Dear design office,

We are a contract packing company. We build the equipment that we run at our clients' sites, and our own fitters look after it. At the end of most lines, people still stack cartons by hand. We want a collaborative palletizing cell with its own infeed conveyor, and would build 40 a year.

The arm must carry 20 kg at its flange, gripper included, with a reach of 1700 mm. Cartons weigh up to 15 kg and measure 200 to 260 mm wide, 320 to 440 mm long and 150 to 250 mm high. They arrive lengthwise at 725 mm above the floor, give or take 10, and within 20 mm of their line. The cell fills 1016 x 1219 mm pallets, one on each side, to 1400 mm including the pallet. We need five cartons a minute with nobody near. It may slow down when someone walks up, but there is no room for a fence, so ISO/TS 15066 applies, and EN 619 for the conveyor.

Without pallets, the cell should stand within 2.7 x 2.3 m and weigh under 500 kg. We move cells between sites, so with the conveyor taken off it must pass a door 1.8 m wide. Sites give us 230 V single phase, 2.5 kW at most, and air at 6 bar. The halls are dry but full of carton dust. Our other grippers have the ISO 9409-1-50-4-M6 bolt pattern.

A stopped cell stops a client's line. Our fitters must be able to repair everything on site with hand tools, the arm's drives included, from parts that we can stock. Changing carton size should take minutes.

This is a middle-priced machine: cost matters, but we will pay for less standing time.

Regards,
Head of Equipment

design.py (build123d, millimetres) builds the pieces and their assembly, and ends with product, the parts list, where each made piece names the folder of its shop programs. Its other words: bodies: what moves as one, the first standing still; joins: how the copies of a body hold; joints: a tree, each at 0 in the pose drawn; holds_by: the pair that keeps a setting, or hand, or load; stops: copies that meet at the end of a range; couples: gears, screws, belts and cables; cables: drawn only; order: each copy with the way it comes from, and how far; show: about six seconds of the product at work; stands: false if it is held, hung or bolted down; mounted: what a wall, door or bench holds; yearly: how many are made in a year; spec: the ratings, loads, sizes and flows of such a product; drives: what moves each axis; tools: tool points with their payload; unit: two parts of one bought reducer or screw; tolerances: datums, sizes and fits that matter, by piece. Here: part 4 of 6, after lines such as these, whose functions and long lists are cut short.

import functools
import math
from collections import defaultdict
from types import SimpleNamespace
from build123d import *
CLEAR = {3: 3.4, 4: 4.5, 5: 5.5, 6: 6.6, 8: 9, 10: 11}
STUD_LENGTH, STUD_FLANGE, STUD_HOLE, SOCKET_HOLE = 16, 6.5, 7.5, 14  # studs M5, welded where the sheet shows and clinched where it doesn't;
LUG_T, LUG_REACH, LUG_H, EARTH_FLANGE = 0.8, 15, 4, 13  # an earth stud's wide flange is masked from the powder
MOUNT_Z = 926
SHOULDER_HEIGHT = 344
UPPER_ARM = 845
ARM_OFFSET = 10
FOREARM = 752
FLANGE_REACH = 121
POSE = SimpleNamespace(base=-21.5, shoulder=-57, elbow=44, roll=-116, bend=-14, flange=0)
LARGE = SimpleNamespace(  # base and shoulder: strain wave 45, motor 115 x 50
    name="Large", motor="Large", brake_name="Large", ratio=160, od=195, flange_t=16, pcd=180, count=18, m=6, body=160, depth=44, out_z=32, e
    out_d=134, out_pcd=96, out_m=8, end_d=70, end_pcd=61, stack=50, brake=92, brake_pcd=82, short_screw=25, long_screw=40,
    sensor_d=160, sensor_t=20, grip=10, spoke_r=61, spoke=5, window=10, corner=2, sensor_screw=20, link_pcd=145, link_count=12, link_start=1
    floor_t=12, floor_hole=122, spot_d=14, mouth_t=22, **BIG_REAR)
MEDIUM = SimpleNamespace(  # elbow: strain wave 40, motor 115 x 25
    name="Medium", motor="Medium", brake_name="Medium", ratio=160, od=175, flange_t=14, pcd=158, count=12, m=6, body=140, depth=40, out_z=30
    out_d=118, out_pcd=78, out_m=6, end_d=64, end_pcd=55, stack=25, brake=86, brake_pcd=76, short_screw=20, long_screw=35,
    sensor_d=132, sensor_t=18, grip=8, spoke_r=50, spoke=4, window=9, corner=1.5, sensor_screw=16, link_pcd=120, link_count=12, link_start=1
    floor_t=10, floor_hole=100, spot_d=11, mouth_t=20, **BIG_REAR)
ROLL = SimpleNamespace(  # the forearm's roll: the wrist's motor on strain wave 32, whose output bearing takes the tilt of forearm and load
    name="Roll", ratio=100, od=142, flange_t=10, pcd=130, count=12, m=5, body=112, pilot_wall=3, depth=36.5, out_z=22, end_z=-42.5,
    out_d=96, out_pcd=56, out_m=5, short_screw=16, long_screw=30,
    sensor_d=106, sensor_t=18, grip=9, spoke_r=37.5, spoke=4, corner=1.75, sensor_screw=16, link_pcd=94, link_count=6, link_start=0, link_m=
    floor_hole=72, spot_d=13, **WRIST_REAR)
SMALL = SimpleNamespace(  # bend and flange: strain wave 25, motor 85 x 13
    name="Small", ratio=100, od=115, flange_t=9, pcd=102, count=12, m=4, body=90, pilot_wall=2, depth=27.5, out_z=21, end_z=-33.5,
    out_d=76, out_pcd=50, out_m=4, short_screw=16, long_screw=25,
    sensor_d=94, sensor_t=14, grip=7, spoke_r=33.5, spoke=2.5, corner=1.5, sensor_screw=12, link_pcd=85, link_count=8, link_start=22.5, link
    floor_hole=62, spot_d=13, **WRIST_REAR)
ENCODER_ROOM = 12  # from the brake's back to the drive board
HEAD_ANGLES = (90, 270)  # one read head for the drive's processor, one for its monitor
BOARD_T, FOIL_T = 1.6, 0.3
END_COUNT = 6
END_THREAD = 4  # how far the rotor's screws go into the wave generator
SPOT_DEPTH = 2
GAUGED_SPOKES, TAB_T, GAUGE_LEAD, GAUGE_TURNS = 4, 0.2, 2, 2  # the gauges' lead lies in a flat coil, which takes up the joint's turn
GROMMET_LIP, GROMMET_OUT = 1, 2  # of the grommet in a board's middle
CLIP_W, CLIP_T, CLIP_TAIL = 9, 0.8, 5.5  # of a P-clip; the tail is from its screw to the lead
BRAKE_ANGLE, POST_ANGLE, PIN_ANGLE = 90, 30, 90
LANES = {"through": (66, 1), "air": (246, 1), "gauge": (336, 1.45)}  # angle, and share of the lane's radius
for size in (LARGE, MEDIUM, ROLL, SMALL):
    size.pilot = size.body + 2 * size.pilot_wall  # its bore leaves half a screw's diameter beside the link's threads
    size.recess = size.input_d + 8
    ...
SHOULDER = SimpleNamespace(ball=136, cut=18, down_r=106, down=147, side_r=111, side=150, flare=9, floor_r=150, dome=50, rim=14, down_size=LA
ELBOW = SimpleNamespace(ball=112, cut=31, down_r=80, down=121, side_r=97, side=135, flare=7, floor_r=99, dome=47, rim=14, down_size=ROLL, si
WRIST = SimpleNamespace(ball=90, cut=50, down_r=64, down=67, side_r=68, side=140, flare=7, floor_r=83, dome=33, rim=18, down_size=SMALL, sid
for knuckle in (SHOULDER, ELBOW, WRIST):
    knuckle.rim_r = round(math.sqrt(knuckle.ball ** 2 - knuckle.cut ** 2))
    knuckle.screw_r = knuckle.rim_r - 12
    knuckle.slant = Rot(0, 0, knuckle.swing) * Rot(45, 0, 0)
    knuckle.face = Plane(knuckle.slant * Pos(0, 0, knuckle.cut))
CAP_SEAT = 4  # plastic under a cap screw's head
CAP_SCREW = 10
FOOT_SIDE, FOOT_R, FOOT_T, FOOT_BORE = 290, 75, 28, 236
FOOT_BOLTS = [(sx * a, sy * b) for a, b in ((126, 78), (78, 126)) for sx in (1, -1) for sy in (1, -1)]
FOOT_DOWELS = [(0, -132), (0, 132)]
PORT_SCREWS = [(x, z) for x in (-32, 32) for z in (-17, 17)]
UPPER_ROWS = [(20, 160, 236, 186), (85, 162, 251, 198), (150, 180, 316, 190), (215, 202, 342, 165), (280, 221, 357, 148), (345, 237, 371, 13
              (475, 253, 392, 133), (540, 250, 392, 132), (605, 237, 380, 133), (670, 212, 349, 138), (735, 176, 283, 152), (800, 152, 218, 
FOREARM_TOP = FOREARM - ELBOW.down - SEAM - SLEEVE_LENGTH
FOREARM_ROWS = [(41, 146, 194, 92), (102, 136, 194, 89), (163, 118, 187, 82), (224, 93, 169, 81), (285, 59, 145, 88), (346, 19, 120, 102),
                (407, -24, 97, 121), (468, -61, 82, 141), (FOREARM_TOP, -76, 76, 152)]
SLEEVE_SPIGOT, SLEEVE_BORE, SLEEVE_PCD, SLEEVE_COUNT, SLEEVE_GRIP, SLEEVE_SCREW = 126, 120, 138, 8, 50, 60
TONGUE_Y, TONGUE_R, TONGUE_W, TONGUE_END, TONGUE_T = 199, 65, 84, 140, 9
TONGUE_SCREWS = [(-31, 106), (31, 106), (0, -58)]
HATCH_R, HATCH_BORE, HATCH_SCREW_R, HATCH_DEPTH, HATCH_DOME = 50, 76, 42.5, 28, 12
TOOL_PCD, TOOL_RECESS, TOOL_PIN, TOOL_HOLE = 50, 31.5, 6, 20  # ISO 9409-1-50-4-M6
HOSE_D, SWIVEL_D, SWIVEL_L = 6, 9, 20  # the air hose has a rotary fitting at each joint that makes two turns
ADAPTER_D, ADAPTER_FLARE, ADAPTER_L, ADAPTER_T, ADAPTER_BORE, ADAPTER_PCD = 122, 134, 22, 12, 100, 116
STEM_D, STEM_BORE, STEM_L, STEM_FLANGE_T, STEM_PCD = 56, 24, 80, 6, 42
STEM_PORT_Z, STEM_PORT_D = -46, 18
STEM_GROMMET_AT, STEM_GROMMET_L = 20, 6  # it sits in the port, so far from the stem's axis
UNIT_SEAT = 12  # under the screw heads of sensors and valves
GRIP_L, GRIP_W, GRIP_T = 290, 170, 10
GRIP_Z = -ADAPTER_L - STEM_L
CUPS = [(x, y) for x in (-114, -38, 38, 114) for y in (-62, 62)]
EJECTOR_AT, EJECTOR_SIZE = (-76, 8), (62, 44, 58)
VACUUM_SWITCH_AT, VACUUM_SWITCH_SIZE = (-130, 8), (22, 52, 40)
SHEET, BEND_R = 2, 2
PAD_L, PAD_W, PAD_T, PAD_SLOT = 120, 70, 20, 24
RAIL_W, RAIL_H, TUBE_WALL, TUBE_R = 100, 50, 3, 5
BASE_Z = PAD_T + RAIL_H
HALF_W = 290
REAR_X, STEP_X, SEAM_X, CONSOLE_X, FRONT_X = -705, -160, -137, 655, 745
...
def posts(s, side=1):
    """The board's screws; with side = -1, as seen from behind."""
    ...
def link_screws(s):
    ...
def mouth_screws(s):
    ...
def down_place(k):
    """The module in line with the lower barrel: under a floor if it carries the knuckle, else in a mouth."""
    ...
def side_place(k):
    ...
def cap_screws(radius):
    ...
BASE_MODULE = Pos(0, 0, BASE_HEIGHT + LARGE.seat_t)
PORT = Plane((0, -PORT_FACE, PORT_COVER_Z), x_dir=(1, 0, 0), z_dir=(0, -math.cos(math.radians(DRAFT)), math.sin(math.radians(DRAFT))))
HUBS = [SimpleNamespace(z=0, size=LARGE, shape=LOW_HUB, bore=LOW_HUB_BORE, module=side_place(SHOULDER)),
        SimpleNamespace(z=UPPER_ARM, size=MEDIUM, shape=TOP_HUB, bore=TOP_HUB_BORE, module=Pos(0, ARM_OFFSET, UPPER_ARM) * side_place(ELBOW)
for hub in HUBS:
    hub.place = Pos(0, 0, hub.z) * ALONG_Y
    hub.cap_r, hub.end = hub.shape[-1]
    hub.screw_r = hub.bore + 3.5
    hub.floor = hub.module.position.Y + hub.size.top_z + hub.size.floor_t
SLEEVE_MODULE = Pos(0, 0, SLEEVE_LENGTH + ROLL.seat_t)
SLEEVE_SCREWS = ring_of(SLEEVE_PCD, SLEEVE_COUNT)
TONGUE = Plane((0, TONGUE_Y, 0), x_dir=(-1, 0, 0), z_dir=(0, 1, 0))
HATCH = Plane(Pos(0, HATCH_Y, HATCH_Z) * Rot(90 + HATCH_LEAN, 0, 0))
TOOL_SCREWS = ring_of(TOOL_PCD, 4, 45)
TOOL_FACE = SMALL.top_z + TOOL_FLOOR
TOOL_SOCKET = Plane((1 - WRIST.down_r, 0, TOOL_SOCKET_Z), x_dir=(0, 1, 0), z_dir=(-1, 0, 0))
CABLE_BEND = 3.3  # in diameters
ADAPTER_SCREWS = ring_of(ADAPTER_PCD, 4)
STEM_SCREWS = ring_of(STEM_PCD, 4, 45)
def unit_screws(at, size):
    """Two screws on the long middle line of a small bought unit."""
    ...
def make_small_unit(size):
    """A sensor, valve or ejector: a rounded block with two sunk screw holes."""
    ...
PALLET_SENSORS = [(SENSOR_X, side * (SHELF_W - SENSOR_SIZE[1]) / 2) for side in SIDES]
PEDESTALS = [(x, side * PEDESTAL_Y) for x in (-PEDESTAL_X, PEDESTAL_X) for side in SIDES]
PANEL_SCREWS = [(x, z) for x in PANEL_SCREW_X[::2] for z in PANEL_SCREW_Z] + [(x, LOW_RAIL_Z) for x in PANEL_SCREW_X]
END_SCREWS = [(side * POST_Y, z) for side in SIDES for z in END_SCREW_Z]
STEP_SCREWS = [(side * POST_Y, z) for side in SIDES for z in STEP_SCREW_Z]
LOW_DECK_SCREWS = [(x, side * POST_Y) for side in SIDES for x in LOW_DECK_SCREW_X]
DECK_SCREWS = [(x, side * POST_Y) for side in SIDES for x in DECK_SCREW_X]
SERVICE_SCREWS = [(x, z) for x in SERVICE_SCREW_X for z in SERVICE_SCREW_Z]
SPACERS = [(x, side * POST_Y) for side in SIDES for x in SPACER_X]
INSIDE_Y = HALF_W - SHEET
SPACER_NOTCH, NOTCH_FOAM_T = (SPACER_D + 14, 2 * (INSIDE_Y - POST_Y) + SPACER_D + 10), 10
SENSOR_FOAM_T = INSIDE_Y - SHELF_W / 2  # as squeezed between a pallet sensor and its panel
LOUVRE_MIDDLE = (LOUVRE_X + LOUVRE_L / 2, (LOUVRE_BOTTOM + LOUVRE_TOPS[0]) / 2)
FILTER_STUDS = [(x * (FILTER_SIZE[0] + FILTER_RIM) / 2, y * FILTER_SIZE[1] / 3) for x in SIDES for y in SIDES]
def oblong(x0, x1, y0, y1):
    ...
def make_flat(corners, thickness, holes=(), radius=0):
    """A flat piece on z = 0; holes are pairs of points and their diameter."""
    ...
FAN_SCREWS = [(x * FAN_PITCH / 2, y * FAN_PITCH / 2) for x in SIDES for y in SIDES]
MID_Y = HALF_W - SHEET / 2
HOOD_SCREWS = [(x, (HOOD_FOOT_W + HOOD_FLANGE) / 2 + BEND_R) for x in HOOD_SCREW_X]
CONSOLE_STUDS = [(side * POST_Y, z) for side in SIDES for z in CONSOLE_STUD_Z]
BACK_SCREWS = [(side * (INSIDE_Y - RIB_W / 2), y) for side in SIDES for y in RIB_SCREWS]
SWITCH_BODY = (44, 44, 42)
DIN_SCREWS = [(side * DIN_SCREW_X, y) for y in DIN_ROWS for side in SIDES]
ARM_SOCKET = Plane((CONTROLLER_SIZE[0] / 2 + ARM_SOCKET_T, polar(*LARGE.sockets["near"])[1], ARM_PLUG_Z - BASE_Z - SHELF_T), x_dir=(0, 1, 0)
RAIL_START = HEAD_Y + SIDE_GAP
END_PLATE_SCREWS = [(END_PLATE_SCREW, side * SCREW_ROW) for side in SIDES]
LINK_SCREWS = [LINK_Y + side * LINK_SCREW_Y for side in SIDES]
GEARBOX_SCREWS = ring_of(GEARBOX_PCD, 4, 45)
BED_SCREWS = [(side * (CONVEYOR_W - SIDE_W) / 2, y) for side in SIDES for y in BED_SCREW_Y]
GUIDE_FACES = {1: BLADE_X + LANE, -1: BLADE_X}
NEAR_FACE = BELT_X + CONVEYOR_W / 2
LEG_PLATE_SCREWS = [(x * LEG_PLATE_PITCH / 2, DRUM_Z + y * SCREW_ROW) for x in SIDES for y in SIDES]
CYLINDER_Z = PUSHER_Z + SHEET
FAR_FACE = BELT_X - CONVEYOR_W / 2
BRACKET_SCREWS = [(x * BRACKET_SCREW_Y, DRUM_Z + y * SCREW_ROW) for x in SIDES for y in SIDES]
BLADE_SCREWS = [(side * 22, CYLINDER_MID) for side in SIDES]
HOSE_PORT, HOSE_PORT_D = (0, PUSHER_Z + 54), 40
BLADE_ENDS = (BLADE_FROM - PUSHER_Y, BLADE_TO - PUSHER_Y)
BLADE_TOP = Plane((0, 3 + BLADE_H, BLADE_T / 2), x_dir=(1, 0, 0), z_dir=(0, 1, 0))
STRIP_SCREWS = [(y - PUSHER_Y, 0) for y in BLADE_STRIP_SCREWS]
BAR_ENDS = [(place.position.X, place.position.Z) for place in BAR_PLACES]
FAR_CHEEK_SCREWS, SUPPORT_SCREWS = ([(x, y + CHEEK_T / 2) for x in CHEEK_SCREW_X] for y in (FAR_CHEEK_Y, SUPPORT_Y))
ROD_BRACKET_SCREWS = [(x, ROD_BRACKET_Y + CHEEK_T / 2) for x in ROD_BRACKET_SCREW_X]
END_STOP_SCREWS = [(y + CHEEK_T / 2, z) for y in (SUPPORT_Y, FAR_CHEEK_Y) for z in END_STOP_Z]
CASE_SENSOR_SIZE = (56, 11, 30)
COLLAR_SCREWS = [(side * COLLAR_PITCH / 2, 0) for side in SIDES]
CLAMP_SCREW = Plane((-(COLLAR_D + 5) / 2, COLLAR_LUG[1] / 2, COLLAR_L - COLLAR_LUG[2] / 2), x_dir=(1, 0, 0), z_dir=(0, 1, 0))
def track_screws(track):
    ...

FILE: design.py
def make_end_stop():
    return make_flat(oblong(NEAR_CHEEK_Y, FAR_CHEEK_Y + CHEEK_T, TABLE_Z, CHEEK_SLOPE[1][1] + 6), END_STOP_T, [(END_STOP_SCREWS, CLEAR[5])], 3)


def make_case_sensor():
    """Photoelectric sensor that looks up the belt from the top of the stop bar, no wider than it; its plug hangs beside the bar's end."""
    with BuildPart() as sensor:
        add(make_small_unit(CASE_SENSOR_SIZE))
        with Locations((-40, -10, -46)):
            Box(22, 28, 70, align=UP)
        with Locations((-28, -4, 4)):
            Box(6, 12, 16, align=UP)
    return sensor.part


# ================================================================ layout: where each copy stands, what it moves with, and when it goes in
PLACES, BODIES, JOINS = defaultdict(list), defaultdict(list, frame=[]), []
X, Y, Z = Vector(1, 0, 0), Vector(0, 1, 0), Vector(0, 0, 1)


def fit(name, place=Location(), body="frame"):
    """Sets a copy of a piece in its place and returns the copy's name."""
    PLACES[name].append(place)
    BODIES[body].append(f"{name}-{len(PLACES[name])}")
    return BODIES[body][-1]


def point(place, x=0, y=0, z=0):
    return (place * Pos(x, y, z)).position


def way(place, x=0, y=0, z=1):
    return point(place, x, y, z) - place.position


def put(copies, side=None, travel=0):
    copies = [copies] if isinstance(copies, str) else list(copies)
    return {"put": copies} if side is None else {"put": copies, "from": list(side), "travel": travel}


def by_way_of(step, *moves):
    """The step for copies that go on by further straight moves before they are in the open."""
    return {"put": step["put"], "path": [list(Vector(step["from"]) * step["travel"]), *map(list, moves)]}


def group(name, steps, side, travel):
    """Steps that build something aside, and then put it in."""
    return [{"group": name, "steps": steps}, put("@" + name, side, travel)]


def join(kind, copy, *others):
    JOINS.extend([copy, other, kind] for other in others)
    return copy


def screws(kind, m, length, place, points, z=0, body="frame"):
    """The step that drives screws from the +z side of place, their heads on z."""
    return put([fit(f"{kind} M{m}x{length}", place * Pos(x, y, z), body) for x, y in points], way(place), length + 2)


def at(origin, z_way, x_way):
    return Plane(origin, x_dir=x_way, z_dir=z_way).location


FLIP = Rot(180, 0, 0)
CAP, BUTTON = "Cap screw", "Button screw"
DOWELS = {(TOOL_PIN, 12): "Dowel", SMALL.pin: "Small dowel"}

# ---------------------------------------------------------------- the arm's links
BASE_AT = Pos(0, 0, MOUNT_Z)
SHOULDER_AT = BASE_AT * Pos(0, 0, SHOULDER_HEIGHT) * Rot(0, 0, POSE.base)
UPPER_AT = SHOULDER_AT * Rot(0, POSE.shoulder, 0)
ELBOW_AT = UPPER_AT * Pos(0, ARM_OFFSET, UPPER_ARM) * Rot(0, POSE.elbow, 0)
FOREARM_AT = ELBOW_AT * Pos(0, 0, -FOREARM) * Rot(0, 0, POSE.roll)
WRIST_AT = FOREARM_AT * Rot(0, POSE.bend, 0)
TOOL_AT = WRIST_AT * Pos(0, 0, -FLANGE_REACH) * Rot(0, 0, POSE.flange)
SLEEVE_AT = FOREARM_AT * Pos(0, 0, FOREARM_TOP)
FOLD = 180 - POSE.elbow


def axis(name, size, parent, child, housed_in, place, driven_place, direction, span, speed, torque, seal):
    """place: the module's housing; driven_place: its output, which turns with the other link."""
    return SimpleNamespace(name=name, size=size, parent=parent, child=child, case=housed_in, driven=child if housed_in == parent else parent, rotor=f"{name} rotor",
                           place=place, output=driven_place, direction=direction, span=span, speed=speed, torque=torque, seal=seal)

# Rated torque is the motor's, times the ratio, times 0.65, or the reducer's limit if that is less. Peak is the reducer's limit, or that of the current set in the drive board.
# The ranges are the arm's own; safety zones in its controller keep it off the cabinet, the console and its own base.
AXES = [
    axis("J1", LARGE, "frame", "shoulder", "frame", BASE_AT * BASE_MODULE, SHOULDER_AT * down_place(SHOULDER), Z, [-360, 360], 100, (819, 1147), "Large seal"),
    axis("J2", LARGE, "shoulder", "upper arm", "shoulder", SHOULDER_AT * side_place(SHOULDER), UPPER_AT * HUBS[0].module, way(SHOULDER_AT, 0, 1, 0),
         [-125 - POSE.shoulder, 125 - POSE.shoulder], 80, (819, 1147), "Large seal"),
    axis("J3", MEDIUM, "upper arm", "elbow", "elbow", ELBOW_AT * side_place(ELBOW), UPPER_AT * HUBS[1].module, way(ELBOW_AT, 0, 1, 0),
         [FOLD - 160, FOLD + 160], 100, (440, 647), "Medium seal"),
    axis("J4", ROLL, "elbow", "forearm", "forearm", SLEEVE_AT * SLEEVE_MODULE, ELBOW_AT * down_place(ELBOW), way(ELBOW_AT), [-360, 360], 180, (90, 157), "Roll seal"),
    axis("J5", SMALL, "forearm", "wrist", "wrist", WRIST_AT * side_place(WRIST), FOREARM_AT * side_place(WRIST), way(WRIST_AT, 0, 1, 0), [-360, 360], 180, (90, 157), "Small seal"),
    axis("J6", SMALL, "wrist", "tool", "wrist", WRIST_AT * down_place(WRIST), TOOL_AT * FLIP * Pos(0, 0, -TOOL_FACE), way(WRIST_AT), [-360, 360], 180, (90, 157), "Small seal")]
J1, J2, J3, J4, J5, J6 = AXES
TOOL_SOCKET_AT = J6.output * TOOL_SOCKET.location
TONGUE_LANE_Y = TONGUE_Y - 1
HOSE_ELBOW_AT = FOREARM_AT * at((-SMALL.lane, TONGUE_LANE_Y - CABLE_BEND * HOSE_D, 0), Y, Z)


def lead_clip(j, socket, d, post, length, side):
    """A lead of d that leaves a socket for the next joint is clipped to a standoff, which takes the place of the board's screw at the angle post.
    It passes the standoff on the left (side = 1) or on the right, as seen from behind."""
    s = j.size
    start, foot = (Vector(polar(r, -angle)) for r, angle in (s.sockets[socket], (s.post_pcd / 2, post)))
    run = foot - start
    heading = math.degrees(math.atan2(run.Y, run.X) + side * math.asin(clip_eye(d)[0] / run.length))
    standoff = j.place * FLIP * Pos(foot.X, foot.Y, BOARD_T - s.board_z)
    return SimpleNamespace(socket=socket, d=d, foot=foot, length=length, side=side, standoff=standoff, place=standoff * Pos(0, 0, length) * Rot(0, 0, heading + 90 - 90 * side))


TOOL_LEAD = 4
CLIPS = {j.name: lead_clip(j, *where) for j, *where in ((J1, "near", LARGE.bus_d, 270, 40, -1), (J2, "near", LARGE.bus_d, 150, 40, 1), (J3, "wrist", SMALL.bus_d, 30, 40, -1),
                                                        (J4, "near", SMALL.bus_d, 150, 40, 1), (J6, "tool", TOOL_LEAD, 30, 25, 1))}
SWIVELS = {"J1": (J1.case, LARGE.board_z - 55), "J4": (J4.case, ROLL.board_z - 50), "J6": (J6.driven, TOOL_FACE + 4)}  # the link that it hangs in, and where along the axis


def swivel(j):
    """The rotary fitting in the hose, in line with a joint's tube."""
    body, z = SWIVELS[j.name]
    return put(fit("Hose swivel", j.place * Pos(*j.size.lanes["air"], z), body), math.copysign(1, z) * way(j.place), 30)


def module(j, *more):
    """Builds a joint's module on the bench, and screws it into its link."""
    s, place, out, back = j.size, j.place, way(j.place), -way(j.place)
    n, r, rear = s.name, s.rear, place * FLIP
    motor = place * Pos(0, 0, s.end_z - SMALL.end_z if s is ROLL else 0)
    j.housing, j.wave = fit(f"{n} reducer housing", place, j.case), fit(f"{n} wave generator", place, j.rotor)
    output = fit(f"{n} reducer output", j.output, j.driven)
    j.turned = output if j.driven == j.child else j.housing
    pin = join("press", fit(DOWELS[s.pin], j.output * Pos(*output_pin(s)[0], s.out_z - s.pin[1] / 2), j.driven), output)
    shaft = fit(f"{s.motor} rotor shaft", motor, j.rotor)
    j.magnets = join("glue", fit(f"{s.motor} rotor", motor, j.rotor), shaft)
    case = fit(f"{n} motor housing", place, j.case)
    j.stator = join("glue", fit(f"{s.motor} stator", motor, j.case), case)
    windings = fit(f"{s.motor} windings", motor, j.case)
    seat, behind, at_brake, at_board = (place * Pos(0, 0, z) for z in (s.bearing_z, s.back_z, s.brake_z, s.board_z))
    bearing = [join("press", fit(f"{r} bearing inner ring", seat, j.rotor), shaft), fit(f"{r} bearing outer ring", seat, j.case)]
    steady = [fit(f"{r} steady inner ring", j.output * Pos(0, 0, s.steady_z), j.driven), join("press", fit(f"{r} steady outer ring", place * Pos(0, 0, s.steady_z), j.rotor), shaft)]
    brake = [fit(f"{s.brake_name} brake body", behind, j.case), fit(f"{s.brake_name} brake disc", behind, j.rotor)]
    sensor = fit(f"{n} torque sensor", j.output, j.driven)
    cable_tube = join("glue", fit(f"{n} cable tube", j.output, j.driven), sensor)
    board = fit(f"{r} drive board", at_board * FLIP, j.case)
    bushes = [join("glue", fit(f"{r} edge bush", j.output * end, j.driven), cable_tube) for end in (Pos(0, 0, s.out_z + s.grip), Pos(0, 0, s.tube_end) * FLIP)]
    heads = [join("solder", fit(f"{r} read head", at_board * Rot(0, 0, angle), j.case), board) for angle in HEAD_ANGLES]
    clip = CLIPS.get(j.name)
    clipped = [put(fit(f"Standoff M3x{clip.length}", clip.standoff, j.case), back, 10), put(fit(f"Lead clip {clip.d:g}", clip.place, j.case), back, 10),
               screws(CAP, 3, 8, clip.place, [(0, 0)], 2 * CLIP_T, j.case)] if clip else []
    under_board = [fit("Thermal foil", at_board, j.case)] if s.collar else [
        fit(f"Standoff M3x{s.brake_t + ENCODER_ROOM}", rear * Pos(x, y, -s.back_z), j.case) for x, y in posts(s, -1)]
    steps = [
        put([j.housing, output, j.wave]), put(pin, out, 10),
        *group(f"{j.name} rotor", [put(shaft), put(j.magnets, back, 110), put(steady, out, 70)], back, 10),
        screws(CAP, s.end_m, s.rotor_screw, rear, ring_of(s.end_pcd, END_COUNT), s.rotor_screw - END_THREAD - s.end_z, j.rotor),
        put(bearing, back, 40),
        *group(f"{j.name} stator", [put(case), put([j.stator, windings], out, 130)], back, 190),
        screws(CAP, s.m, s.short_screw, place, ring_of(s.pcd, s.count)[::3], s.flange_t, j.case),
        put(fit(f"{r} wave spring", behind, j.case), back, 35), put(brake, back, 50),
        screws(CAP, s.brake_m, s.brake_screw, rear, ring_of(s.brake_pcd, 3, -BRAKE_ANGLE), -s.brake_z, j.case),
        put(join("press", fit(f"{r} rotor code ring", at_brake, j.rotor), shaft), back, 20),
        *group(f"{j.name} sensor", [put(sensor), put(join("glue", fit(f"{n} gauge ring", j.output, j.driven), sensor), out, 15), put(cable_tube, back, 15)], out, s.tube_top - s.tube_end),
        screws(CAP, s.out_m, s.sensor_screw, j.output, output_screws(s), s.out_z + s.grip, j.driven),
        put(join("press", fit(f"{r} output code ring", j.output * Pos(0, 0, s.brake_z), j.driven), cable_tube), back, 15),
        put(bushes[0], out, 25), put(bushes[1], back, 25), put(under_board, back, 10),
        *group(f"{j.name} board", [put(board), put(heads, out, 5)], back, 15),
        screws(CAP, 3, 8, rear, [p for p in posts(s, -1) if not clip or (Vector(p) - clip.foot).length > 1], BOARD_T - s.board_z, j.case),
        put(join("snap", fit(f"{r} lead grip", at_board, j.case), board), back, 10), *clipped, *more]
    return [*group(f"{j.name} module", steps, out, 70 - s.board_z), screws(CAP, s.m, s.long_screw, place, mouth_screws(s), s.flange_t, j.case)]


def seal(j, link):
    return put(join("glue", fit(j.seal, j.place, j.case), link), way(j.place), j.size.top_z + 15)


def floor_screws(j):
    s = j.size
    return screws(CAP, s.link_m, s.link_screw, j.output, link_screws(s), s.top_z + s.floor_t - SPOT_DEPTH, j.driven)


def cover(name, place, points, body):
    cap = fit(name, place, body)
    gasket = join("glue", fit(name.rsplit(" ", 1)[0] + " gasket", place, body), cap)
    return [*group(name.lower(), [put(cap), put(gasket, -way(place), 5)], way(place), 30), screws("Black cap screw", 3, CAP_SCREW, place, points, CAP_SEAT, body)]


def knuckle_cap(name, k, place, body):
    return cover(name, place * k.face.location, cap_screws(k.screw_r), body)


def gripper():
    b, down = "tool", -way(TOOL_AT)
    rear, stem_at, plate_at = TOOL_AT * FLIP, TOOL_AT * Pos(0, 0, -ADAPTER_L), TOOL_AT * Pos(0, 0, GRIP_Z - GRIP_T)
    on_plate, port = plate_at * Pos(0, 0, GRIP_T), stem_at * at((-STEM_GROMMET_AT, 0, STEM_PORT_Z), -X, Z)
    head = [put(fit("Gripper plate", plate_at, b)), put([fit("Suction cup", plate_at * Pos(x, y), b) for x, y in CUPS], down, 22)]
    for name, where, size in (("Ejector", EJECTOR_AT, EJECTOR_SIZE), ("Vacuum switch", VACUUM_SWITCH_AT, VACUUM_SWITCH_SIZE)):
        head += [put(fit(name, on_plate * Pos(*where), b), -down, 30), screws(CAP, 4, 20, on_plate, unit_screws(where, size), UNIT_SEAT, b)]
    return [put(join("press", fit("Dowel", J6.output * Pos(TOOL_PCD / 2, 0, TOOL_FACE - 6), b), "Tool flange-1"), down, 10),
            put(fit("Gripper adapter", TOOL_AT, b), down, 12), screws(CAP, 6, 20, rear, TOOL_SCREWS, ADAPTER_T, b),
            put(fit("Gripper stem", stem_at, b), down, 8), screws(CAP, 6, 16, rear, ADAPTER_SCREWS, ADAPTER_L + STEM_FLANGE_T, b),
            put(join("press", fit("Stem grommet", port, b), "Gripper stem-1"), way(port), 15),
            *group("gripper head", head, down, 10), screws(CAP, 6, 20, rear, STEM_SCREWS, GRIP_T - GRIP_Z, b)]


def arm():
    wrist, sleeve, elbow = fit("Wrist", WRIST_AT, "wrist"), fit("Roll housing", SLEEVE_AT, "forearm"), fit("Elbow", ELBOW_AT, "elbow")
    base, shoulder, port = fit("Arm base", BASE_AT), fit("Shoulder", SHOULDER_AT, "shoulder"), BASE_AT * PORT.location
    hand = [put(wrist), *module(J6), seal(J6, wrist), put(fit("Tool flange", J6.output, "tool"), way(J6.place), 55),
            screws(CAP, 5, 16, J6.output, link_screws(SMALL), SMALL.top_z + 5.5, "tool"),
            put(join("press", fit("Tool socket", TOOL_SOCKET_AT, "tool"), "Tool flange-1"), way(TOOL_SOCKET_AT), 12), swivel(J6), *module(J5), seal(J5, wrist), *knuckle_cap("Wrist cap", WRIST, WRIST_AT, "wrist")]
    forearm = [put(fit("Forearm", FOREARM_AT, "forearm")), put(sleeve, way(SLEEVE_AT), 10), screws(CAP, 5, SLEEVE_SCREW, SLEEVE_AT, SLEEVE_SCREWS, SLEEVE_GRIP, "forearm"),
               *module(J4, swivel(J4)), seal(J4, sleeve), put(elbow, way(J4.place), 55), floor_screws(J4), *module(J3), seal(J3, elbow), *knuckle_cap("Elbow cap", ELBOW, ELBOW_AT, "elbow"),
               *group("wrist", hand, -way(J5.place), 55), floor_screws(J5), put(fit("Hose elbow", HOSE_ELBOW_AT, "forearm"), way(J5.place), 40),
               *cover("Tongue cover", FOREARM_AT * TONGUE.location, TONGUE_SCREWS, "forearm"), *cover("Forearm cap", FOREARM_AT * HATCH.location, cap_screws(HATCH_SCREW_R), "forearm")]
    steps = [put(base), put(join("glue", fit("Port gasket", port * FLIP), base), way(port), 10),
             put(fit("Port cover", port), way(port), 10), screws(BUTTON, 4, 8, port, PORT_SCREWS, SHEET),
             *module(J1, swivel(J1)), seal(J1, base),
             put(shoulder, Z, 70), floor_screws(J1), *module(J2), seal(J2, shoulder), *knuckle_cap("Shoulder cap", SHOULDER, SHOULDER_AT, "shoulder"),
             put(fit("Upper arm", UPPER_AT, "upper arm"), way(J2.place), 70), floor_screws(J2), *group("forearm", forearm, -way(J3.place), 70), floor_screws(J3)]
    for name, hub in zip(("Low hub cap", "Top hub cap"), HUBS):
        steps += cover(name, UPPER_AT * hub.place * Pos(0, 0, hub.end), cap_screws(hub.screw_r), "upper arm")
    bolts = [by_way_of(screws(CAP, 10, 40, BASE_AT, [p for p in FOOT_BOLTS if out.dot(Vector(p)) > 100], FOOT_T - SPOT_DEPTH), 160 * out) for out in (X, -X, Y, -Y)]
    dowels = put([join("press", fit("Dowel", BASE_AT * Pos(x, y, -6)), "Arm plate-1") for x, y in FOOT_DOWELS], Z, 10)
    return [dowels, *group("arm", steps + gripper(), Z, 200), *bolts, put(join("clamp", fit("Arm plug", ARM_PLUG_AT), "Arm controller-1"), X, 20)]


# ---------------------------------------------------------------- frame and cabinet
def welded(name, place, onto, side=Z):
    return put(join("weld", fit(name, place), *onto), side, 60)


HANGERS = [at((x, -INSIDE_Y, z), up, Y) for x in HANGER_X for z, up in ((BASE_Z, Z), (TOP_RAIL_Z - POST / 2, -Z))]


def frame():
    mid, lying = PAD_T + RAIL_H / 2, lambda x, y, z: at((x, y, z), Y, -X)
    beam = fit("Outrigger beam", lying(BEAM_X, -BEAM_REACH, mid))
    steps, rails, crosses = [put(beam)], ["Base rail-1", "Base rail-2"], (-PEDESTAL_X, PEDESTAL_X, CONSOLE_X - RAIL_W / 2)
    for side, rail in zip(SIDES, rails):
        steps += [welded("Beam cap", at((BEAM_X, side * BEAM_REACH, mid), side * Y, X), [beam], side * Y),
                  welded("Base rail", at((BEAM_X + RAIL_W / 2, side * RAIL_Y, mid), X, side * Y), [beam], X),
                  welded("Rail nose", at((CONSOLE_X, side * RAIL_Y, mid + side * RAIL_H / 2), -side * Z, X), [rail], X),
                  welded("Floor pad", at((BEAM_X, side * ANCHOR_Y, 0), Z, Y), [beam], -Z),
                  *(welded("Floor pad", at((x, side * RAIL_Y, 0), Z, side * X), [rail], -Z) for x in PAD_X)]
    steps += [welded("Cross member", lying(x, -INNER_W / 2, mid), rails) for x in crosses]
    steps += [welded("Shelf", Pos(SHELF_X, 0, BASE_Z), rails)]
    steps += [welded("Cabinet floor", Pos(0, 0, BASE_Z), rails)]
    steps += [welded("Pedestal post", Pos(x, y, BASE_Z) * Rot(0, 0, 90 * (k == 0)), [f"Cross member-{k // 2 + 1}"]) for k, (x, y) in enumerate(PEDESTALS)]  # the first carries the earth bar
    steps += [welded("Arm plate", Pos(0, 0, ARM_PLATE_Z), [f"Pedestal post-{k + 1}" for k in range(4)])]
    for k, side in enumerate(SIDES, 1):
        y = side * POST_Y
        steps += [welded("Low post", Pos(LOW_POST_X, y, BASE_Z), [beam]), welded("Step post", Pos(STEP_POST_X, y, BASE_Z), [rails[k - 1]]),
                  welded("Front post", Pos(FRONT_POST_X, y, BASE_Z), [rails[k - 1]]),
                  welded("Low rail", at((REAR_X + SHEET, y, LOW_RAIL_Z), X, Z), [f"Low post-{k}", f"Step post-{k}"]),
                  welded("Top rail", at((STEP_X + SHEET, y, TOP_RAIL_Z), X, Z), [f"Step post-{k}", f"Front post-{k}", "Arm plate-1"]),
                  *(welded("Table spacer", Pos(x, y, LOW_Z - SHEET), [f"Low rail-{k}"]) for x in SPACER_X)]
    for x, z, onto in ((LOW_POST_X, LOW_RAIL_Z, "Low rail"), (STEP_X - 3 * POST, LOW_RAIL_Z, "Low rail"), (FRONT_POST_X, TOP_RAIL_Z, "Top rail")):
        steps.append(welded("Tie", lying(x, -INNER_W / 2, z), [f"{onto}-1", f"{onto}-2"]))
    steps += [welded("Panel hanger", place, [rail], -Y) for place, rail in zip(HANGERS, ("Base rail-2", "Top rail-2") * 2)]
    return [*steps, welded("Corner strip", facing_near(SHEET / 2 - MID_Y), ["Front post-2"], -Y)]


BACKPLATE_FACE = BACKPLATE.location * Pos(0, 0, BACKPLATE_T)
SHELF_TOP = Pos(0, 0, BASE_Z + SHELF_T)
ARM_PLUG_AT = SHELF_TOP * Pos(CONTROLLER_X, 0) * ARM_SOCKET.location
END_FACE = at((REAR_X, 0, 0), -X, -Y)
AIR_UNIT_PLACE = END_FACE * Pos(*AIR_UNIT_AT)
EARTH_BAR_AT = at((-PEDESTAL_X, PEDESTAL_Y + PEDESTAL / 2, FRAME_EARTH_Z - unit_screws((0, 0), EARTH_BAR_SIZE)[0][1]), Y, -X)


def panel_screws(place, points, z=0):
    return screws(BUTTON, PANEL_M, 8, place, points, z)


LUGS = {}  # where each earthed piece has its lug


def earth_screw(piece, place):
    LUGS[piece] = place
    return [put(fit("Earth lug", place), way(place), 10), screws(CAP, PANEL_M, 8, place, [(0, 0)], LUG_T)]


def earth_stud(piece, place):
    out, LUGS[piece] = way(place), place * Pos(0, 0, LUG_T)
    return [put(join("weld", fit("Earth stud", place), piece), out, 10), put(fit("Earth lug", LUGS[piece]), out, 20), put(fit("Flange nut", place * Pos(0, 0, 2 * LUG_T)), out, 20)]


def earthed(name, place, stud, side, travel):
    """A panel that gets its earth stud, and then goes on."""
    panel = fit(name, place)
    return group(panel.lower(), [put(panel), *earth_stud(panel, stud)], side, travel)


def small_unit(name, place, where, size, length, body="frame"):
    return [put(fit(name, place * Pos(*where), body), way(place), 30), screws(CAP, 4, length, place, unit_screws(where, size), UNIT_SEAT, body)]


def electrics():
    face = BACKPLATE_FACE
    rails = [fit("DIN rail", face * Pos(0, y)) for y in DIN_ROWS]
    steps = [put(fit("Backplate", BACKPLATE.location)), put(join("snap", fit("Edge guard", BACKPLATE.location * Pos(*WIRE_WAY_AT)), "Backplate-1"), X, 10),
             put(rails, X, 20), screws(BUTTON, 4, 8, face, DIN_SCREWS, 1), *earth_screw("Backplate-1", face * Pos(*BACKPLATE_EARTH))]
    steps += [put(join("snap", fit(name, face * Pos(x, DIN_ROWS[row])), rails[row]), X, 20) for name, x, row in DEVICE_AT]
    steps = [*group("backplate", steps, X, 600), panel_screws(face, BACKPLATE_SCREWS), *earth_screw("Pedestal post-4", at((BACKPLATE.origin.X, -PEDESTAL_Y, FRAME_EARTH_Z), X, -Z)),
             *small_unit("Earth bar", EARTH_BAR_AT, (0, 0), EARTH_BAR_SIZE, 16),
             put(fit("Arm controller", SHELF_TOP * Pos(CONTROLLER_X, 0)), -Y, 600), screws(BUTTON, 4, 8, SHELF_TOP * Pos(CONTROLLER_X, 0), CONTROLLER_SCREWS, 4)]
    for side, where in zip(SIDES, PALLET_SENSORS):
        sensor, its_screws = small_unit("Pallet sensor", SHELF_TOP * Pos(*where) * Rot(0, 0, 90 - 90 * side), (0, 0), SENSOR_SIZE, 16)
        foam = join("glue", fit("Sensor foam", facing_near(side * (INSIDE_Y - SENSOR_FOAM_T / 2) + SENSOR_FOAM_T / 2)), *sensor["put"])
        steps += [sensor, by_way_of(its_screws, 30 * Z, 60 * side * Y), put(foam, side * Y, 20)]
    return steps


def stud_nuts(places):
    """The step that runs the nuts of a panel's studs up inside the posts."""
    return put([fit("Flange nut", place * Pos(0, 0, POST_WALL)) for place in places], way(places[0]), POST + 2)


def facing_near(y):
    return at((0, y, 0), -Y, X)


def facing_front(x):
    return at((x, 0, 0), X, Y)


def console():
    face, out = DESK.location, DESK.z_dir
    body, desk = fit("Console body"), fit("Console desk")
    places = [at((CONSOLE_X, y, z), -X, Y) for y, z in CONSOLE_STUDS]
    studs = put([join("press", fit("Clinch stud", place * Pos(0, 0, -SHEET)), body) for place in places], X, STUD_LENGTH + 2)
    steps, late = [put(body), studs, *earth_stud(body, at((FRONT_X - SHEET, 0, CONSOLE_EARTH_Z), -X, Y)), put(join("weld", desk, body), Z, 30)], []
    for side in SIDES:
        cheek = join("weld", fit("Console cheek", facing_near(side * MID_Y + SHEET / 2)), body, desk)
        steps += [put(cheek, side * Y, 30), welded("Console rib", face * Pos(side * (INSIDE_Y - RIB_W / 2), 0, SHEET - DESK_DEPTH), [cheek], -out)]
        late += [put([join("glue", fit(f"{colour} lens", face * Pos(side * HALF_W, y) * Rot(0, 0, 90 - 90 * side)), desk, cheek)
                      for colour, y in zip(("Red", "Amber", "Green"), LENS_AT)], (out + side * Y).normalized(), 20),
                 put(join("glue", fit("Signal lamp", face * Pos(side * LAMP_X, LENS_AT[1], -SHEET) * FLIP), desk), -side * Y, 60)]
    screen = face * Pos(*SCREEN_AT)
    steps += late + [put([fit("Touchscreen", screen), join("glue", fit("Touchscreen glass", screen * Pos(0, 2, SCREEN_BEZEL - 1.5)), "Touchscreen-1")], out, 50),
                     screws(BUTTON, 4, 8, face * FLIP, [(x, -y) for x, y in SCREEN_SCREWS], SHEET)]
    backed = {"Emergency stop": "Stop collar", "Main switch": "Switch plate"}
    steps += [put([fit(name, face * Pos(*CONTROLS[control])) for control, name in backed.items()], out, 10),
              put([fit(name, face * Pos(*where, 1.5 * (name in backed))) for name, where in CONTROLS.items()], out, 50),
              put([fit("Control nut", face * Pos(*where, -SHEET - 5)) for name, where in CONTROLS.items() if name != "Main switch"], -out, 42),
              put(fit("Switch body", face * Pos(*CONTROLS["Main switch"], -SHEET - SWITCH_BODY[2])), -out, 45),
              *earthed("Console back", face * Pos(0, 0, -DESK_DEPTH), face * Pos(*BACK_EARTH, SHEET - DESK_DEPTH) * Rot(0, 0, 180), -out, 30),
              screws(BUTTON, 5, 8, face * FLIP, [(x, -y) for x, y in BACK_SCREWS], DESK_DEPTH)]
    return [*group("console", steps, X, 120), stud_nuts(places)]


def louvre_fittings(panel, side):
    """Earth stud, filter box and filter, on the inner face of the panel on that side of y."""
    inward = -side * Y
    back = at((LOUVRE_MIDDLE[0], side * (INSIDE_Y - FILTER_BOX[2]), LOUVRE_MIDDLE[1]), inward, X)
    box = join("weld", fit("Filter box", back * FLIP), panel)
    studs = put([join("press", fit("Clinch stud", back * Pos(x, y, -SHEET)), box) for x, y in FILTER_STUDS], -inward, STUD_LENGTH + 2)
    return [*earth_stud(panel, at((PANEL_EARTH[0], side * INSIDE_Y, PANEL_EARTH[1]), inward, X)), *group(box.lower(), [put(box), studs], inward, 40),
            put(fit("Filter", back), inward, 20), put([fit("Flange nut", back * Pos(x, y, FILTER_FLANGE)) for x, y in FILTER_STUDS], inward, 20)]


def side_panels():
    """The near louvre panel's nuts are driven straight across the cabinet from the far side, which is closed last."""
    near, far = fit("Near louvre panel", facing_near(SHEET / 2 - MID_Y)), fit("Far louvre panel", facing_near(HALF_W))
    places = [at(point(hanger, z=HANGER_STUD), Y, X) for hanger in HANGERS]
    studs = put([join("weld", fit("Weld stud", place), near) for place in places], Y, 10)
    steps = [*group("near louvre panel", [put(near), studs, *louvre_fittings(near, -1)], -Y, 60), put([fit("Flange nut", place * Pos(0, 0, HANGER_T)) for place in places], Y, 20),
             *group("far louvre panel", [put(far), *louvre_fittings(far, 1)], Y, 60), panel_screws(at((0, HALF_W, 0), Y, -X), [(-x, z) for x, z in SERVICE_SCREWS])]
    for side in SIDES:
        steps += [*earthed("Rear side panel", facing_near(side * MID_Y + SHEET / 2), at((SIDE_EARTH[0], side * INSIDE_Y, SIDE_EARTH[1]), -side * Y, X), side * Y, 30),
                  panel_screws(at((0, side * HALF_W, 0), side * Y, -side * X), [(-side * x, z) for x, z in PANEL_SCREWS])]
    return steps


def rear_panels():
    rear, inside, end = END_FACE, END_FACE * Pos(0, 0, -SHEET), fit("End panel", END_FACE * Pos(0, 0, -SHEET))
    end_panel = [put(end), *earth_stud(end, at((REAR_X + SHEET, *END_EARTH), X, Y)),
                 put([fit("Cable gland", rear * Pos(*port)) for port in REAR_PORTS] + [fit("Panel socket", rear * Pos(*port)) for port in REAR_SOCKETS], -X, 15),
                 put([fit("Gland nut", inside * Pos(*port) * FLIP) for port in REAR_PORTS + REAR_SOCKETS], X, 15),
                 put(fit("Fan", inside * Pos(*FAN_AT) * FLIP), X, 20), panel_screws(rear * Pos(*FAN_AT), FAN_SCREWS),
                 put(fit("Air unit", AIR_UNIT_PLACE), -X, 20), panel_screws(inside * Pos(*AIR_UNIT_AT) * FLIP, unit_screws((0, 0), AIR_UNIT_SIZE))]
    on_low_rail = Pos(0, 0, LOW_Z - SHEET)
    foams = [put(join("glue", fit(name, place), f"Low rail-{k}"), Z, 20)
             for k, place in enumerate((on_low_rail, on_low_rail * Pos(0, 0, NOTCH_FOAM_T) * FLIP), 1) for name in ("Rear notch foam", "Notch foam")]
    return [*group("end panel", end_panel, -X, 60), panel_screws(rear, END_SCREWS),
            *earthed("Low deck", Pos(0, 0, LOW_Z - SHEET), at((*LOW_DECK_EARTH, LOW_Z - SHEET), -Z, -X), Z, 50), panel_screws(Pos(0, 0, LOW_Z), LOW_DECK_SCREWS), *foams,
            put(join("snap", fit("Deck grommet", Pos(*VALVE_WAY, LOW_Z - SHEET)), "Low deck-1"), Z, 10),
            *earthed("Step panel", facing_front(STEP_X), at((STEP_X + SHEET, *STEP_EARTH), X, Y), -X, 30), panel_screws(at((STEP_X, 0, 0), -X, -Y), STEP_SCREWS)]


def decks():
    """They are sealed to each other, to the arm's foot and to the console; the arm is lowered through them."""
    beneath = lambda x, y: at((x, y, DECK_Z - SHEET), -Z, -X)
    front, both = fit("Front deck"), ("Front deck-1", "Rear deck-1")
    nuts = put([join("press", fit("Clinch nut", beneath(*p)), front) for p in HOOD_SCREWS], -Z, 5)
    return [*earthed("Rear deck", Location(), beneath(*DECK_EARTH_AT), Z, 30), *group("front deck", [put(front), *earth_stud(front, beneath(*FRONT_DECK_EARTH)), nuts], Z, 30),
            panel_screws(Pos(0, 0, DECK_Z), DECK_SCREWS), {"put": [join("glue", fit("Seam sealant"), *both)], "in_place": "poured"},
            put(join("snap", fit("Foot seal", Pos(0, 0, DECK_Z - SHEET)), *both), Z, 10),
            put(join("glue", fit("Deck strip", Pos(CONSOLE_X - 0.5 - DECK_STRIP[0] / 2, 0, DECK_Z)), front), Z, 20)]


def hood():
    """Two screws on the far side hold it; with it off, a straight driver reaches all eight bolts of the arm's foot, and the arm lifts out."""
    return [by_way_of(put(fit("Deck hood"), Z, 3), HOOD_SLIDE * X, 2 * HOOD_FOOT_W * Y), screws(BUTTON, 5, 8, Pos(0, 0, DECK_Z), HOOD_SCREWS, SHEET)]


# ---------------------------------------------------------------- conveyor, pusher and pick table
def on_rail(side, y, z=DRUM_Z, toward=1):
    """On a conveyor rail's outer face, z out of it."""
    return at((BELT_X + side * CONVEYOR_W / 2, y, z), side * X, toward * Y)


GEARMOTOR_AT = on_rail(-1, HEAD_Y) * Pos(0, 0, END_PLATE_T)
INLET_AT = on_rail(-1, INLET_Y)
PUSHER_AT = Pos(0, PUSHER_Y, 0)
CYLINDER_AT = PUSHER_AT * Pos(CYLINDER_X, 0, CYLINDER_Z)

CASE_SENSOR_AT = Pos(0, NEAR_CHEEK_Y + CHEEK_T / 2, STOP_BAR[2][1])


def drum(body, y, toward):
    shell = fit("Drum shell", at((BELT_X, y, DRUM_Z), X, Y), body)
    steps, ends = [put(shell)], []
    for side in SIDES:
        place, driven = on_rail(side, y, toward=toward), side < 0 and toward > 0
        hub = join("press", fit("Drive hub" if driven else "Drum hub", place, body), shell)
        end = fit("Drive plate" if driven else "Bearing plate", place)
        steps.insert(1, put(hub, side * X, HUB_T + 10))
        steps.append(put([join("press", fit("Drum bearing inner ring", place, body), hub), fit("Drum bearing outer ring", place)], side * X, DRIVE_JOURNAL))
        ends += [put(end, side * X, DRIVE_JOURNAL + 5), screws(BUTTON, 6, 30, place, END_PLATE_SCREWS, END_PLATE_T)]
    return group(body, steps, -toward * Y, 100) + ends


def belt_drive():
    """The gearmotor slides on to the head drum's journal, where a cap holds it; only its torque arm is tied to the frame."""
    b, journal, arm = "head drum", on_rail(-1, HEAD_Y), fit("Torque arm", GEARMOTOR_AT * Pos(0, 0, GEARBOX_Z - TORQUE_ARM_T))
    end, bush = GEARMOTOR_AT * Pos(0, 0, GEARBOX_W + SLEEVE_OUT), GEARMOTOR_AT * Pos(TORQUE_ARM_L, 0)
    unit = [put([fit("Gearmotor", GEARMOTOR_AT), fit("Gearmotor sleeve", GEARMOTOR_AT, b)]), put(arm, X, 20),
            screws(CAP, 6, GEARBOX_SEAT + TORQUE_ARM_T, GEARMOTOR_AT, GEARBOX_SCREWS, GEARBOX_Z + GEARBOX_SEAT), put(join("press", fit("Torque bush", bush), arm), X, 20)]
    return [put(fit("Spacer ring", journal * Pos(0, 0, DRUM_BEARING[2]), b), -X, DRIVE_JOURNAL), put(join("press", fit("Key", journal, b), "Drive hub-1"), -Z, 10),
            *group("gearmotor", unit, -X, DRIVE_JOURNAL), put(fit("Rod cap", end, b), -X, 10), screws(BUTTON, 8, 20, end, [(0, 0)], ROD_CAP_T, b),
            screws(CAP, 6, 25, bush, [(0, 0)], TORQUE_BUSH[1])]


def conveyor():
    bed = Pos(BELT_X, 0, BED_Z)
    rails = [fit(name, Pos(BELT_X + side * (CONVEYOR_W - SIDE_W) / 2, RAIL_START, DRUM_Z) * ALONG_Y) for side, name in zip(SIDES, ("Near conveyor rail", "Far conveyor rail"))]
    steps = [put(fit("Slider bed", bed * Pos(0, 0, -BED_T))), put(rails, -Z, 20), screws(BUTTON, 5, 10, bed, BED_SCREWS),
             *drum("head drum", HEAD_Y, 1), *drum("tail drum", TAIL_Y, -1),
             {"put": [fit("Belt", Pos(BELT_X, BELT_MID_Y, DRUM_Z))], "in_place": "wound"}]  # it is laid round the drums open, and spliced there
    lock = TAKE_UP_AT + TAKE_UP_SIZE[0] / 2 - END_PLATE_L - TAKE_UP_SCREW
    for side in SIDES:
        block = on_rail(side, HEAD_Y + TAKE_UP_AT)
        jack = at(point(on_rail(side, HEAD_Y + END_PLATE_L + TAKE_UP_SCREW), z=TAKE_UP_SIZE[2] / 2), Y, X)
        steps += [put(fit("Take-up block", block), side * X, 20), screws(BUTTON, 6, 25, block, [(0, k * SCREW_ROW) for k in SIDES], TAKE_UP_SIZE[2]),
                  *group(f"jack {side}", [put(fit("Jack bolt", jack)), put(fit("Nut M6", jack * Pos(0, 0, lock)), -Y, TAKE_UP_SCREW)], Y, TAKE_UP_SCREW + 2)]
    steps += [*belt_drive(), put(fit("Inlet sensor", INLET_AT), -X, 40), screws(BUTTON, 6, 12, INLET_AT, [(0, k * SCREW_ROW) for k in SIDES], INLET_HOLDER[1])]
    for y in STAND_Y:
        stand, plates = [put(fit("Crossbar", at((FAR_FACE + PROFILE, y, CROSSBAR_Z), X, Y)))], []
        for side in SIDES:
            face, x = on_rail(side, y, 0, side), BELT_X + side * (CONVEYOR_W - PROFILE) / 2
            stand += [put(fit("Leg", Pos(x, y, LEG_BOTTOM)), side * X, 20), screws(BUTTON, 8, 60, face, [(0, CROSSBAR_Z)]),
                      *group(f"foot at {x:g}, {y}", [put(fit("Levelling foot", Pos(x, y, 0))), put(fit("Nut M8", Pos(x, y, LEG_BOTTOM) * FLIP), Z, 40)], -Z, 30),
                      put([fit("Slot nut", face * Pos(0, z)) for z in LEG_SCREW_Z], Z, 55)]
            plates += [put(fit("Leg plate", face), side * X, 20), screws(BUTTON, 6, 12, face, LEG_PLATE_SCREWS + [(0, z) for z in LEG_SCREW_Z], LEG_PLATE_T)]
        steps += [*plates[:1], screws_in(plates[1], 0, 4), *plates[2:3], screws_in(plates[3], 0, 4), *group(f"stand at {y}", stand, -Z, 60), screws_in(plates[1], 4, 6), screws_in(plates[3], 4, 6)]
    steps += [put(fit("Conveyor bracket"), X, 20), screws(BUTTON, 6, 12, facing_front(NEAR_FACE), [(y, DRUM_Z - SCREW_ROW) for y in LINK_SCREWS], LINK_T)]
    return group("conveyor", [*steps, *guide("Near guide", 1, "near guide"), *guide("Far guide", -1, "frame"), *pusher()], -X, 200)


GUIDE_CLAMPS = {}


def guide(name, side, body):
    turn, x = Rot(0, 0, 90 - 90 * side), GUIDE_FACES[side]
    places = [Pos(BELT_X + side * CONVEYOR_W / 2, y) * turn for y in GUIDE_Y]
    fence = fit(name, Pos(x, 0, GUIDE_Z), body)
    arms = [join("weld", fit("Guide arm", Pos(x + side * GUIDE_T, y, GUIDE_ARM_Z) * turn, body), fence) for y in GUIDE_Y]
    clamps = [screws(CAP, 6, 10, place, [(GUIDE_SCREW_OUT, 0)], GUIDE_ARM_Z + GUIDE_ARM_T) for place in places]
    GUIDE_CLAMPS[side] = [clamps[0]["put"][0], arms[0]]
    return [put([fit("Guide bracket", place) for place in places], side * X, 20),
            *(screws(BUTTON, 6, 12, on_rail(side, y), [(0, k * SCREW_ROW) for k in SIDES], BRACKET_T) for y in GUIDE_Y),
            *group(name.lower(), [put(fence), put(arms, side * X, 20)], Z, 60), *clamps]


def screws_in(step, first, last):
    """Some of a step's screws, as a step of their own."""
    return {**step, "put": step["put"][first:last]}


def pusher():
    tray, blade = fit("Pusher tray", PUSHER_AT), CYLINDER_AT * facing_front(YOKE_GAP + YOKE_T)
    lid_posts, cylinder_top = [(x, 0) for x in LID_POSTS], CYLINDER_AT * Pos(0, 0, CYLINDER_SIZE[2])
    return [put(fit("Pusher bracket", PUSHER_AT), -X, 30), screws(BUTTON, 6, 12, at((FAR_FACE, PUSHER_Y, 0), -X, -Y), BRACKET_SCREWS, BRACKET_T),
            *group("pusher tray", [put(tray), welded("Pusher end", PUSHER_AT * facing_front(PUSHER_FRONT - PUSHER_L), [tray], -X)], Z, 20),
            put(join("snap", fit("Pusher grommet", PUSHER_AT * facing_front(PUSHER_FRONT - PUSHER_L + SHEET) * Pos(*HOSE_PORT) * FLIP), "Pusher end-1"), -X, 10),
            by_way_of(put([fit("Cylinder body", CYLINDER_AT), fit("Cylinder slide", CYLINDER_AT, "pusher")], X, GUIDE_ROD_TAIL + 5), 100 * Z), screws(CAP, 5, 55, cylinder_top, CYLINDER_SCREWS),
            put(fit("Pusher blade", blade, "pusher"), X, 20), screws(BUTTON, 6, 20, blade, BLADE_SCREWS, BLADE_T, "pusher"),
            put(fit("Blade strip", blade * BLADE_TOP.location * Pos(sum(BLADE_ENDS) / 2, 0), "pusher"), Z, 20),
            screws("Black cap screw", 4, 16, blade * BLADE_TOP.location, STRIP_SCREWS, BLADE_STRIP_T, "pusher"),
            put([fit("Standoff M3x30", cylinder_top * Pos(*p)) for p in lid_posts], Z, 10), put(fit("Pusher lid", PUSHER_AT), Z, 60), screws(CAP, 3, 8, cylinder_top, lid_posts, 30 + SHEET)]


def stop_cheek():
    """Built aside, and slid on to the tie rods."""
    b, face = "stop cheek", facing_near(NEAR_CHEEK_Y)
    collars = [face * Pos(*p) for p in TIE_RODS]
    steps = [put(fit("Stop cheek", face * Pos(0, 0, -CHEEK_T), b)), put(fit("Stop liner", facing_near(SUPPORT_Y), b), Y, 20), screws(BUTTON, 4, 20, face, LINER_SCREWS, body=b),
             put([fit("Clamp collar", place, b) for place in collars], -Y, 20), *(screws(BUTTON, 5, 20, place * FLIP, COLLAR_SCREWS, CHEEK_T, b) for place in collars),
             *(screws(CAP, 5, 16, place * CLAMP_SCREW.location, [(0, 0)], body=b) for place in collars), put([fit("Star knob", face * Pos(*p), b) for p in KNOBS], -Y, 25),
             *small_unit("Case sensor", CASE_SENSOR_AT, (CASE_SENSOR_X, 0), CASE_SENSOR_SIZE, 20, b)]
    return group(b, steps, -Y, 260)


def pick_table():
    deck_top, beneath = Pos(0, 0, TABLE_Z), Pos(0, 0, TABLE_Z - TABLE_T) * FLIP
    near, far, outer = facing_near(SUPPORT_Y), at((0, FAR_CHEEK_Y + CHEEK_T, 0), Y, -X), facing_near(ROD_BRACKET_Y)
    bars = [fit("Grate bar", place * ALONG_Y) for place in BAR_PLACES]
    grates = []
    for track, under_it in ((LEAD_TRACK, bars[:2]), (MAIN_TRACK, bars[2:])):
        up, ends = way(track.place), [(x, y) for x in track_screws(track) for y in TRACK_Y]
        grate = [put(under_it[0]), put([fit(track.name, track.place * Pos(0, y)) for y in TRACK_Y], up, 20), put(under_it[1:], -up, 20),
                 screws(BUTTON, 4, 8, track.place, ends, TRACK_WALL - TRACK_H)]
        grates += group(f"{track.name.lower()}s", grate, Z, 150)
    rods = [fit("Tie rod", Pos(x, ROD_BRACKET_Y, z) * ALONG_Y) for x, z in TIE_RODS]
    mirrored = lambda points: [(-x, z) for x, z in points]
    steps = [put(fit("Table plate", deck_top * Pos(0, 0, -TABLE_T))), put(fit("Far cheek", facing_near(FAR_CHEEK_Y + CHEEK_T)), Z, 20),
             screws(CAP, 6, 20, beneath, [(x, -y) for x, y in FAR_CHEEK_SCREWS]), put(join("glue", fit("Large edge bush", deck_top * Pos(*VALVE_WAY)), "Table plate-1"), Z, 10),
             *small_unit("Pusher valve", deck_top, VALVE_AT, VALVE_SIZE, 20), *small_unit("Table sensor", deck_top, TABLE_SENSOR_AT, SENSOR_SIZE, 20), *grates,
             screws(BUTTON, 6, 20, far, mirrored(BAR_ENDS)), put(fit("Grate support", facing_near(SUPPORT_Y + CHEEK_T)), -Y, 30), screws(BUTTON, 6, 20, near, BAR_ENDS),
             screws(CAP, 6, 20, beneath, [(x, -y) for x, y in SUPPORT_SCREWS]), put(rods, -Y, 420), *stop_cheek(),
             put(fit("Rod bracket", facing_near(ROD_BRACKET_Y + CHEEK_T)), -Y, 30), screws(CAP, 6, 20, beneath, [(x, -y) for x, y in ROD_BRACKET_SCREWS])]
    for place, points in ((outer, TIE_RODS), (far, mirrored(TIE_RODS))):
        steps += [put([fit("Rod cap", place * Pos(*p)) for p in points], way(place), 10), screws(BUTTON, 8, 20, place, points, ROD_CAP_T)]
    steps += [put(fit("End stop", facing_front(TABLE_END_X)), X, 20), screws(BUTTON, 5, 16, facing_front(TABLE_END_X), END_STOP_SCREWS, END_STOP_T)]
    return [*group("pick table", steps, Z, 200), screws("Black cap screw", 6, 25, deck_top, SPACERS),
            screws(BUTTON, 6, 16, beneath, [(LINK_SCREW_X, -y) for y in LINK_SCREWS], LINK_T)]


ORDER = [*frame(), *electrics(), *rear_panels(), *decks(), *conveyor(), *pick_table(), *console(), *arm(), *hood(), *side_panels()]


# ================================================================ cables and hoses
BLACK, GREY, ORANGE, BLUE, EARTH = "black rubber", "#8a8c8e rubber", "#d9731a rubber", "#9fb4c8 plastic", "#8fb31d rubber"


def cable(d, finish, *stops):
    """Runs straight from stop to stop and rounds each corner; a stop is a point of the frame, or a body and a point."""
    bodies, points = zip(*(stop if isinstance(stop[0] if isinstance(stop, tuple) else 0, str) else ("frame", Vector(stop)) for stop in stops))
    ways = [(b - a).normalized() for a, b in zip(points, points[1:])]
    through = [(bodies[0], points[0], ways[0])]
    for body, corner, a, b in zip(bodies[1:], points[1:], ways, ways[1:]):
        setback = CABLE_BEND * d * math.tan(math.radians(a.get_angle(b)) / 2)
        through += [(body, corner - a * setback, a), (body, corner + b * setback, b)]
    through.append((bodies[-1], points[-1], ways[-1]))
    kept = [stop for stop, before in zip(through, [None, *through]) if not before or (stop[1] - before[1]).length > 1]
    return {"d": d, "finish": finish, "through": [[body, list(p), list(a)] for body, p, a in kept]}


def on(body, place, *points):
    return [(body, point(place, *p)) for p in points]


def plug(j, name, out=0):
    """A socket on a drive board, or the point so far in front of it."""
    return on(j.case, j.place, (*j.size.plugs[name], j.size.board_z - BOARD_T - out))


def behind(j, name, out):
    return on(j.case, j.place, (*j.size.lanes[name], j.size.board_z - BOARD_T - out))


def ahead(j, name, z):
    return on(j.driven, j.place, (*j.size.lanes[name], z))


def through_swivel(j):
    body, z = SWIVELS[j.name]
    return on(body, j.place, *((*j.size.lanes["air"], z + SWIVEL_L * share) for share in (0.1, 0.5, 0.9)))


def board_loop(j, name, d):
    """From a socket round into the board's grommet, and on into the tube."""
    out = CABLE_BEND * d + GROMMET_OUT
    return plug(j, name) + plug(j, name, out) + behind(j, name, out)


def through_clip(j, beyond=0):
    """From a socket over to its clip, and so much further than a bend needs."""
    clip = CLIPS[j.name]
    y, z = clip_eye(clip.d)
    return plug(j, clip.socket) + plug(j, clip.socket, clip.length + z) + on(j.case, clip.place, (clip.side * (CLIP_W / 2 + CABLE_BEND * clip.d + beyond), y, z))


def gauge_lead(j):
    """Through the tube, and in a flat coil over the torque sensor's screws out to the foil."""
    s, count = j.size, 4 * GAUGE_TURNS
    inner, outer, level = s.tube_bore / 2 + 5, s.spoke_r - 2, s.out_z + s.grip + s.out_m + 1.5
    start = LANES["gauge"][0] + math.degrees(math.acos(math.hypot(*s.lanes["gauge"]) / inner))
    coil = [j.place * Rot(0, 0, start + 90 * k) * Pos(inner + (outer - inner) * k / count, 0, level if k < count else s.hub_z + 1.8) for k in range(count + 1)]
    lead = cable(GAUGE_LEAD, GREY, *board_loop(j, "gauge", GAUGE_LEAD), *ahead(j, "gauge", level), *on(j.driven, coil[0], (0, 0, 0), (0, CABLE_BEND * GAUGE_LEAD, 0)))
    lead["through"] += [[j.driven, list(place.position), list(way(place, 0, 1, 0))] for place in coil[1:]]
    return lead


def joint_leads(j):
    s = j.size
    notch, face, loop = j.place * Rot(0, 0, s.notch_angle), s.board_z - BOARD_T, CABLE_BEND * s.lead_d + 2
    brake = [cable(1.5, BLACK, *on(j.case, notch, (s.brake / 2 - 4 + k, s.notch / 2 - 1.2, s.brake_z), (s.lead_r + 2 + k, s.notch / 2 - 1.2, s.board_z + 3),
                                   (s.lead_r + 2 + k, s.notch / 2 - 1.2, face - 10 - k)), *on(j.case, j.place * Pos(*polar(k, s.sockets["brake"][1])), *((*s.plugs["brake"], z) for z in (face - 10 - k, face))))
             for k in SIDES]
    return [cable(s.lead_d, ORANGE, *on(j.case, notch, (s.lead_r, 0, s.stack_z - s.winding), (s.lead_r, 0, face - loop)), *plug(j, "motor", loop), *plug(j, "motor")), *brake, gauge_lead(j)]


def up_the_arm(name, x):
    """From the shoulder's tube to the elbow's, x off the middle of the upper arm."""
    middle = [(x, (y0 + y1) / 2, z) for z, y0, y1, _ in UPPER_ROWS[4:11:2]]
    low, high = HUBS[0].floor + 10, HUBS[1].floor + 6
    return [*ahead(J2, name, low - HUBS[0].module.position.Y), *on("upper arm", UPPER_AT, (x, low, 120), *middle, (x, high, UPPER_ARM - 75)),
            *ahead(J3, name, high - HUBS[1].module.position.Y)]


def down_the_forearm(side):
    """To the bend's tube, on that side of the forearm's middle."""
    x = side * SMALL.lane
    middle = [(x, (y0 + y1) / 2, z) for z, y0, y1, _ in FOREARM_ROWS[6:2:-3]]
    return on("forearm", FOREARM_AT, *middle, (x, 160, 135), (x, TONGUE_LANE_Y, 88), (x, TONGUE_LANE_Y, 0), (x, WRIST.side, 0))
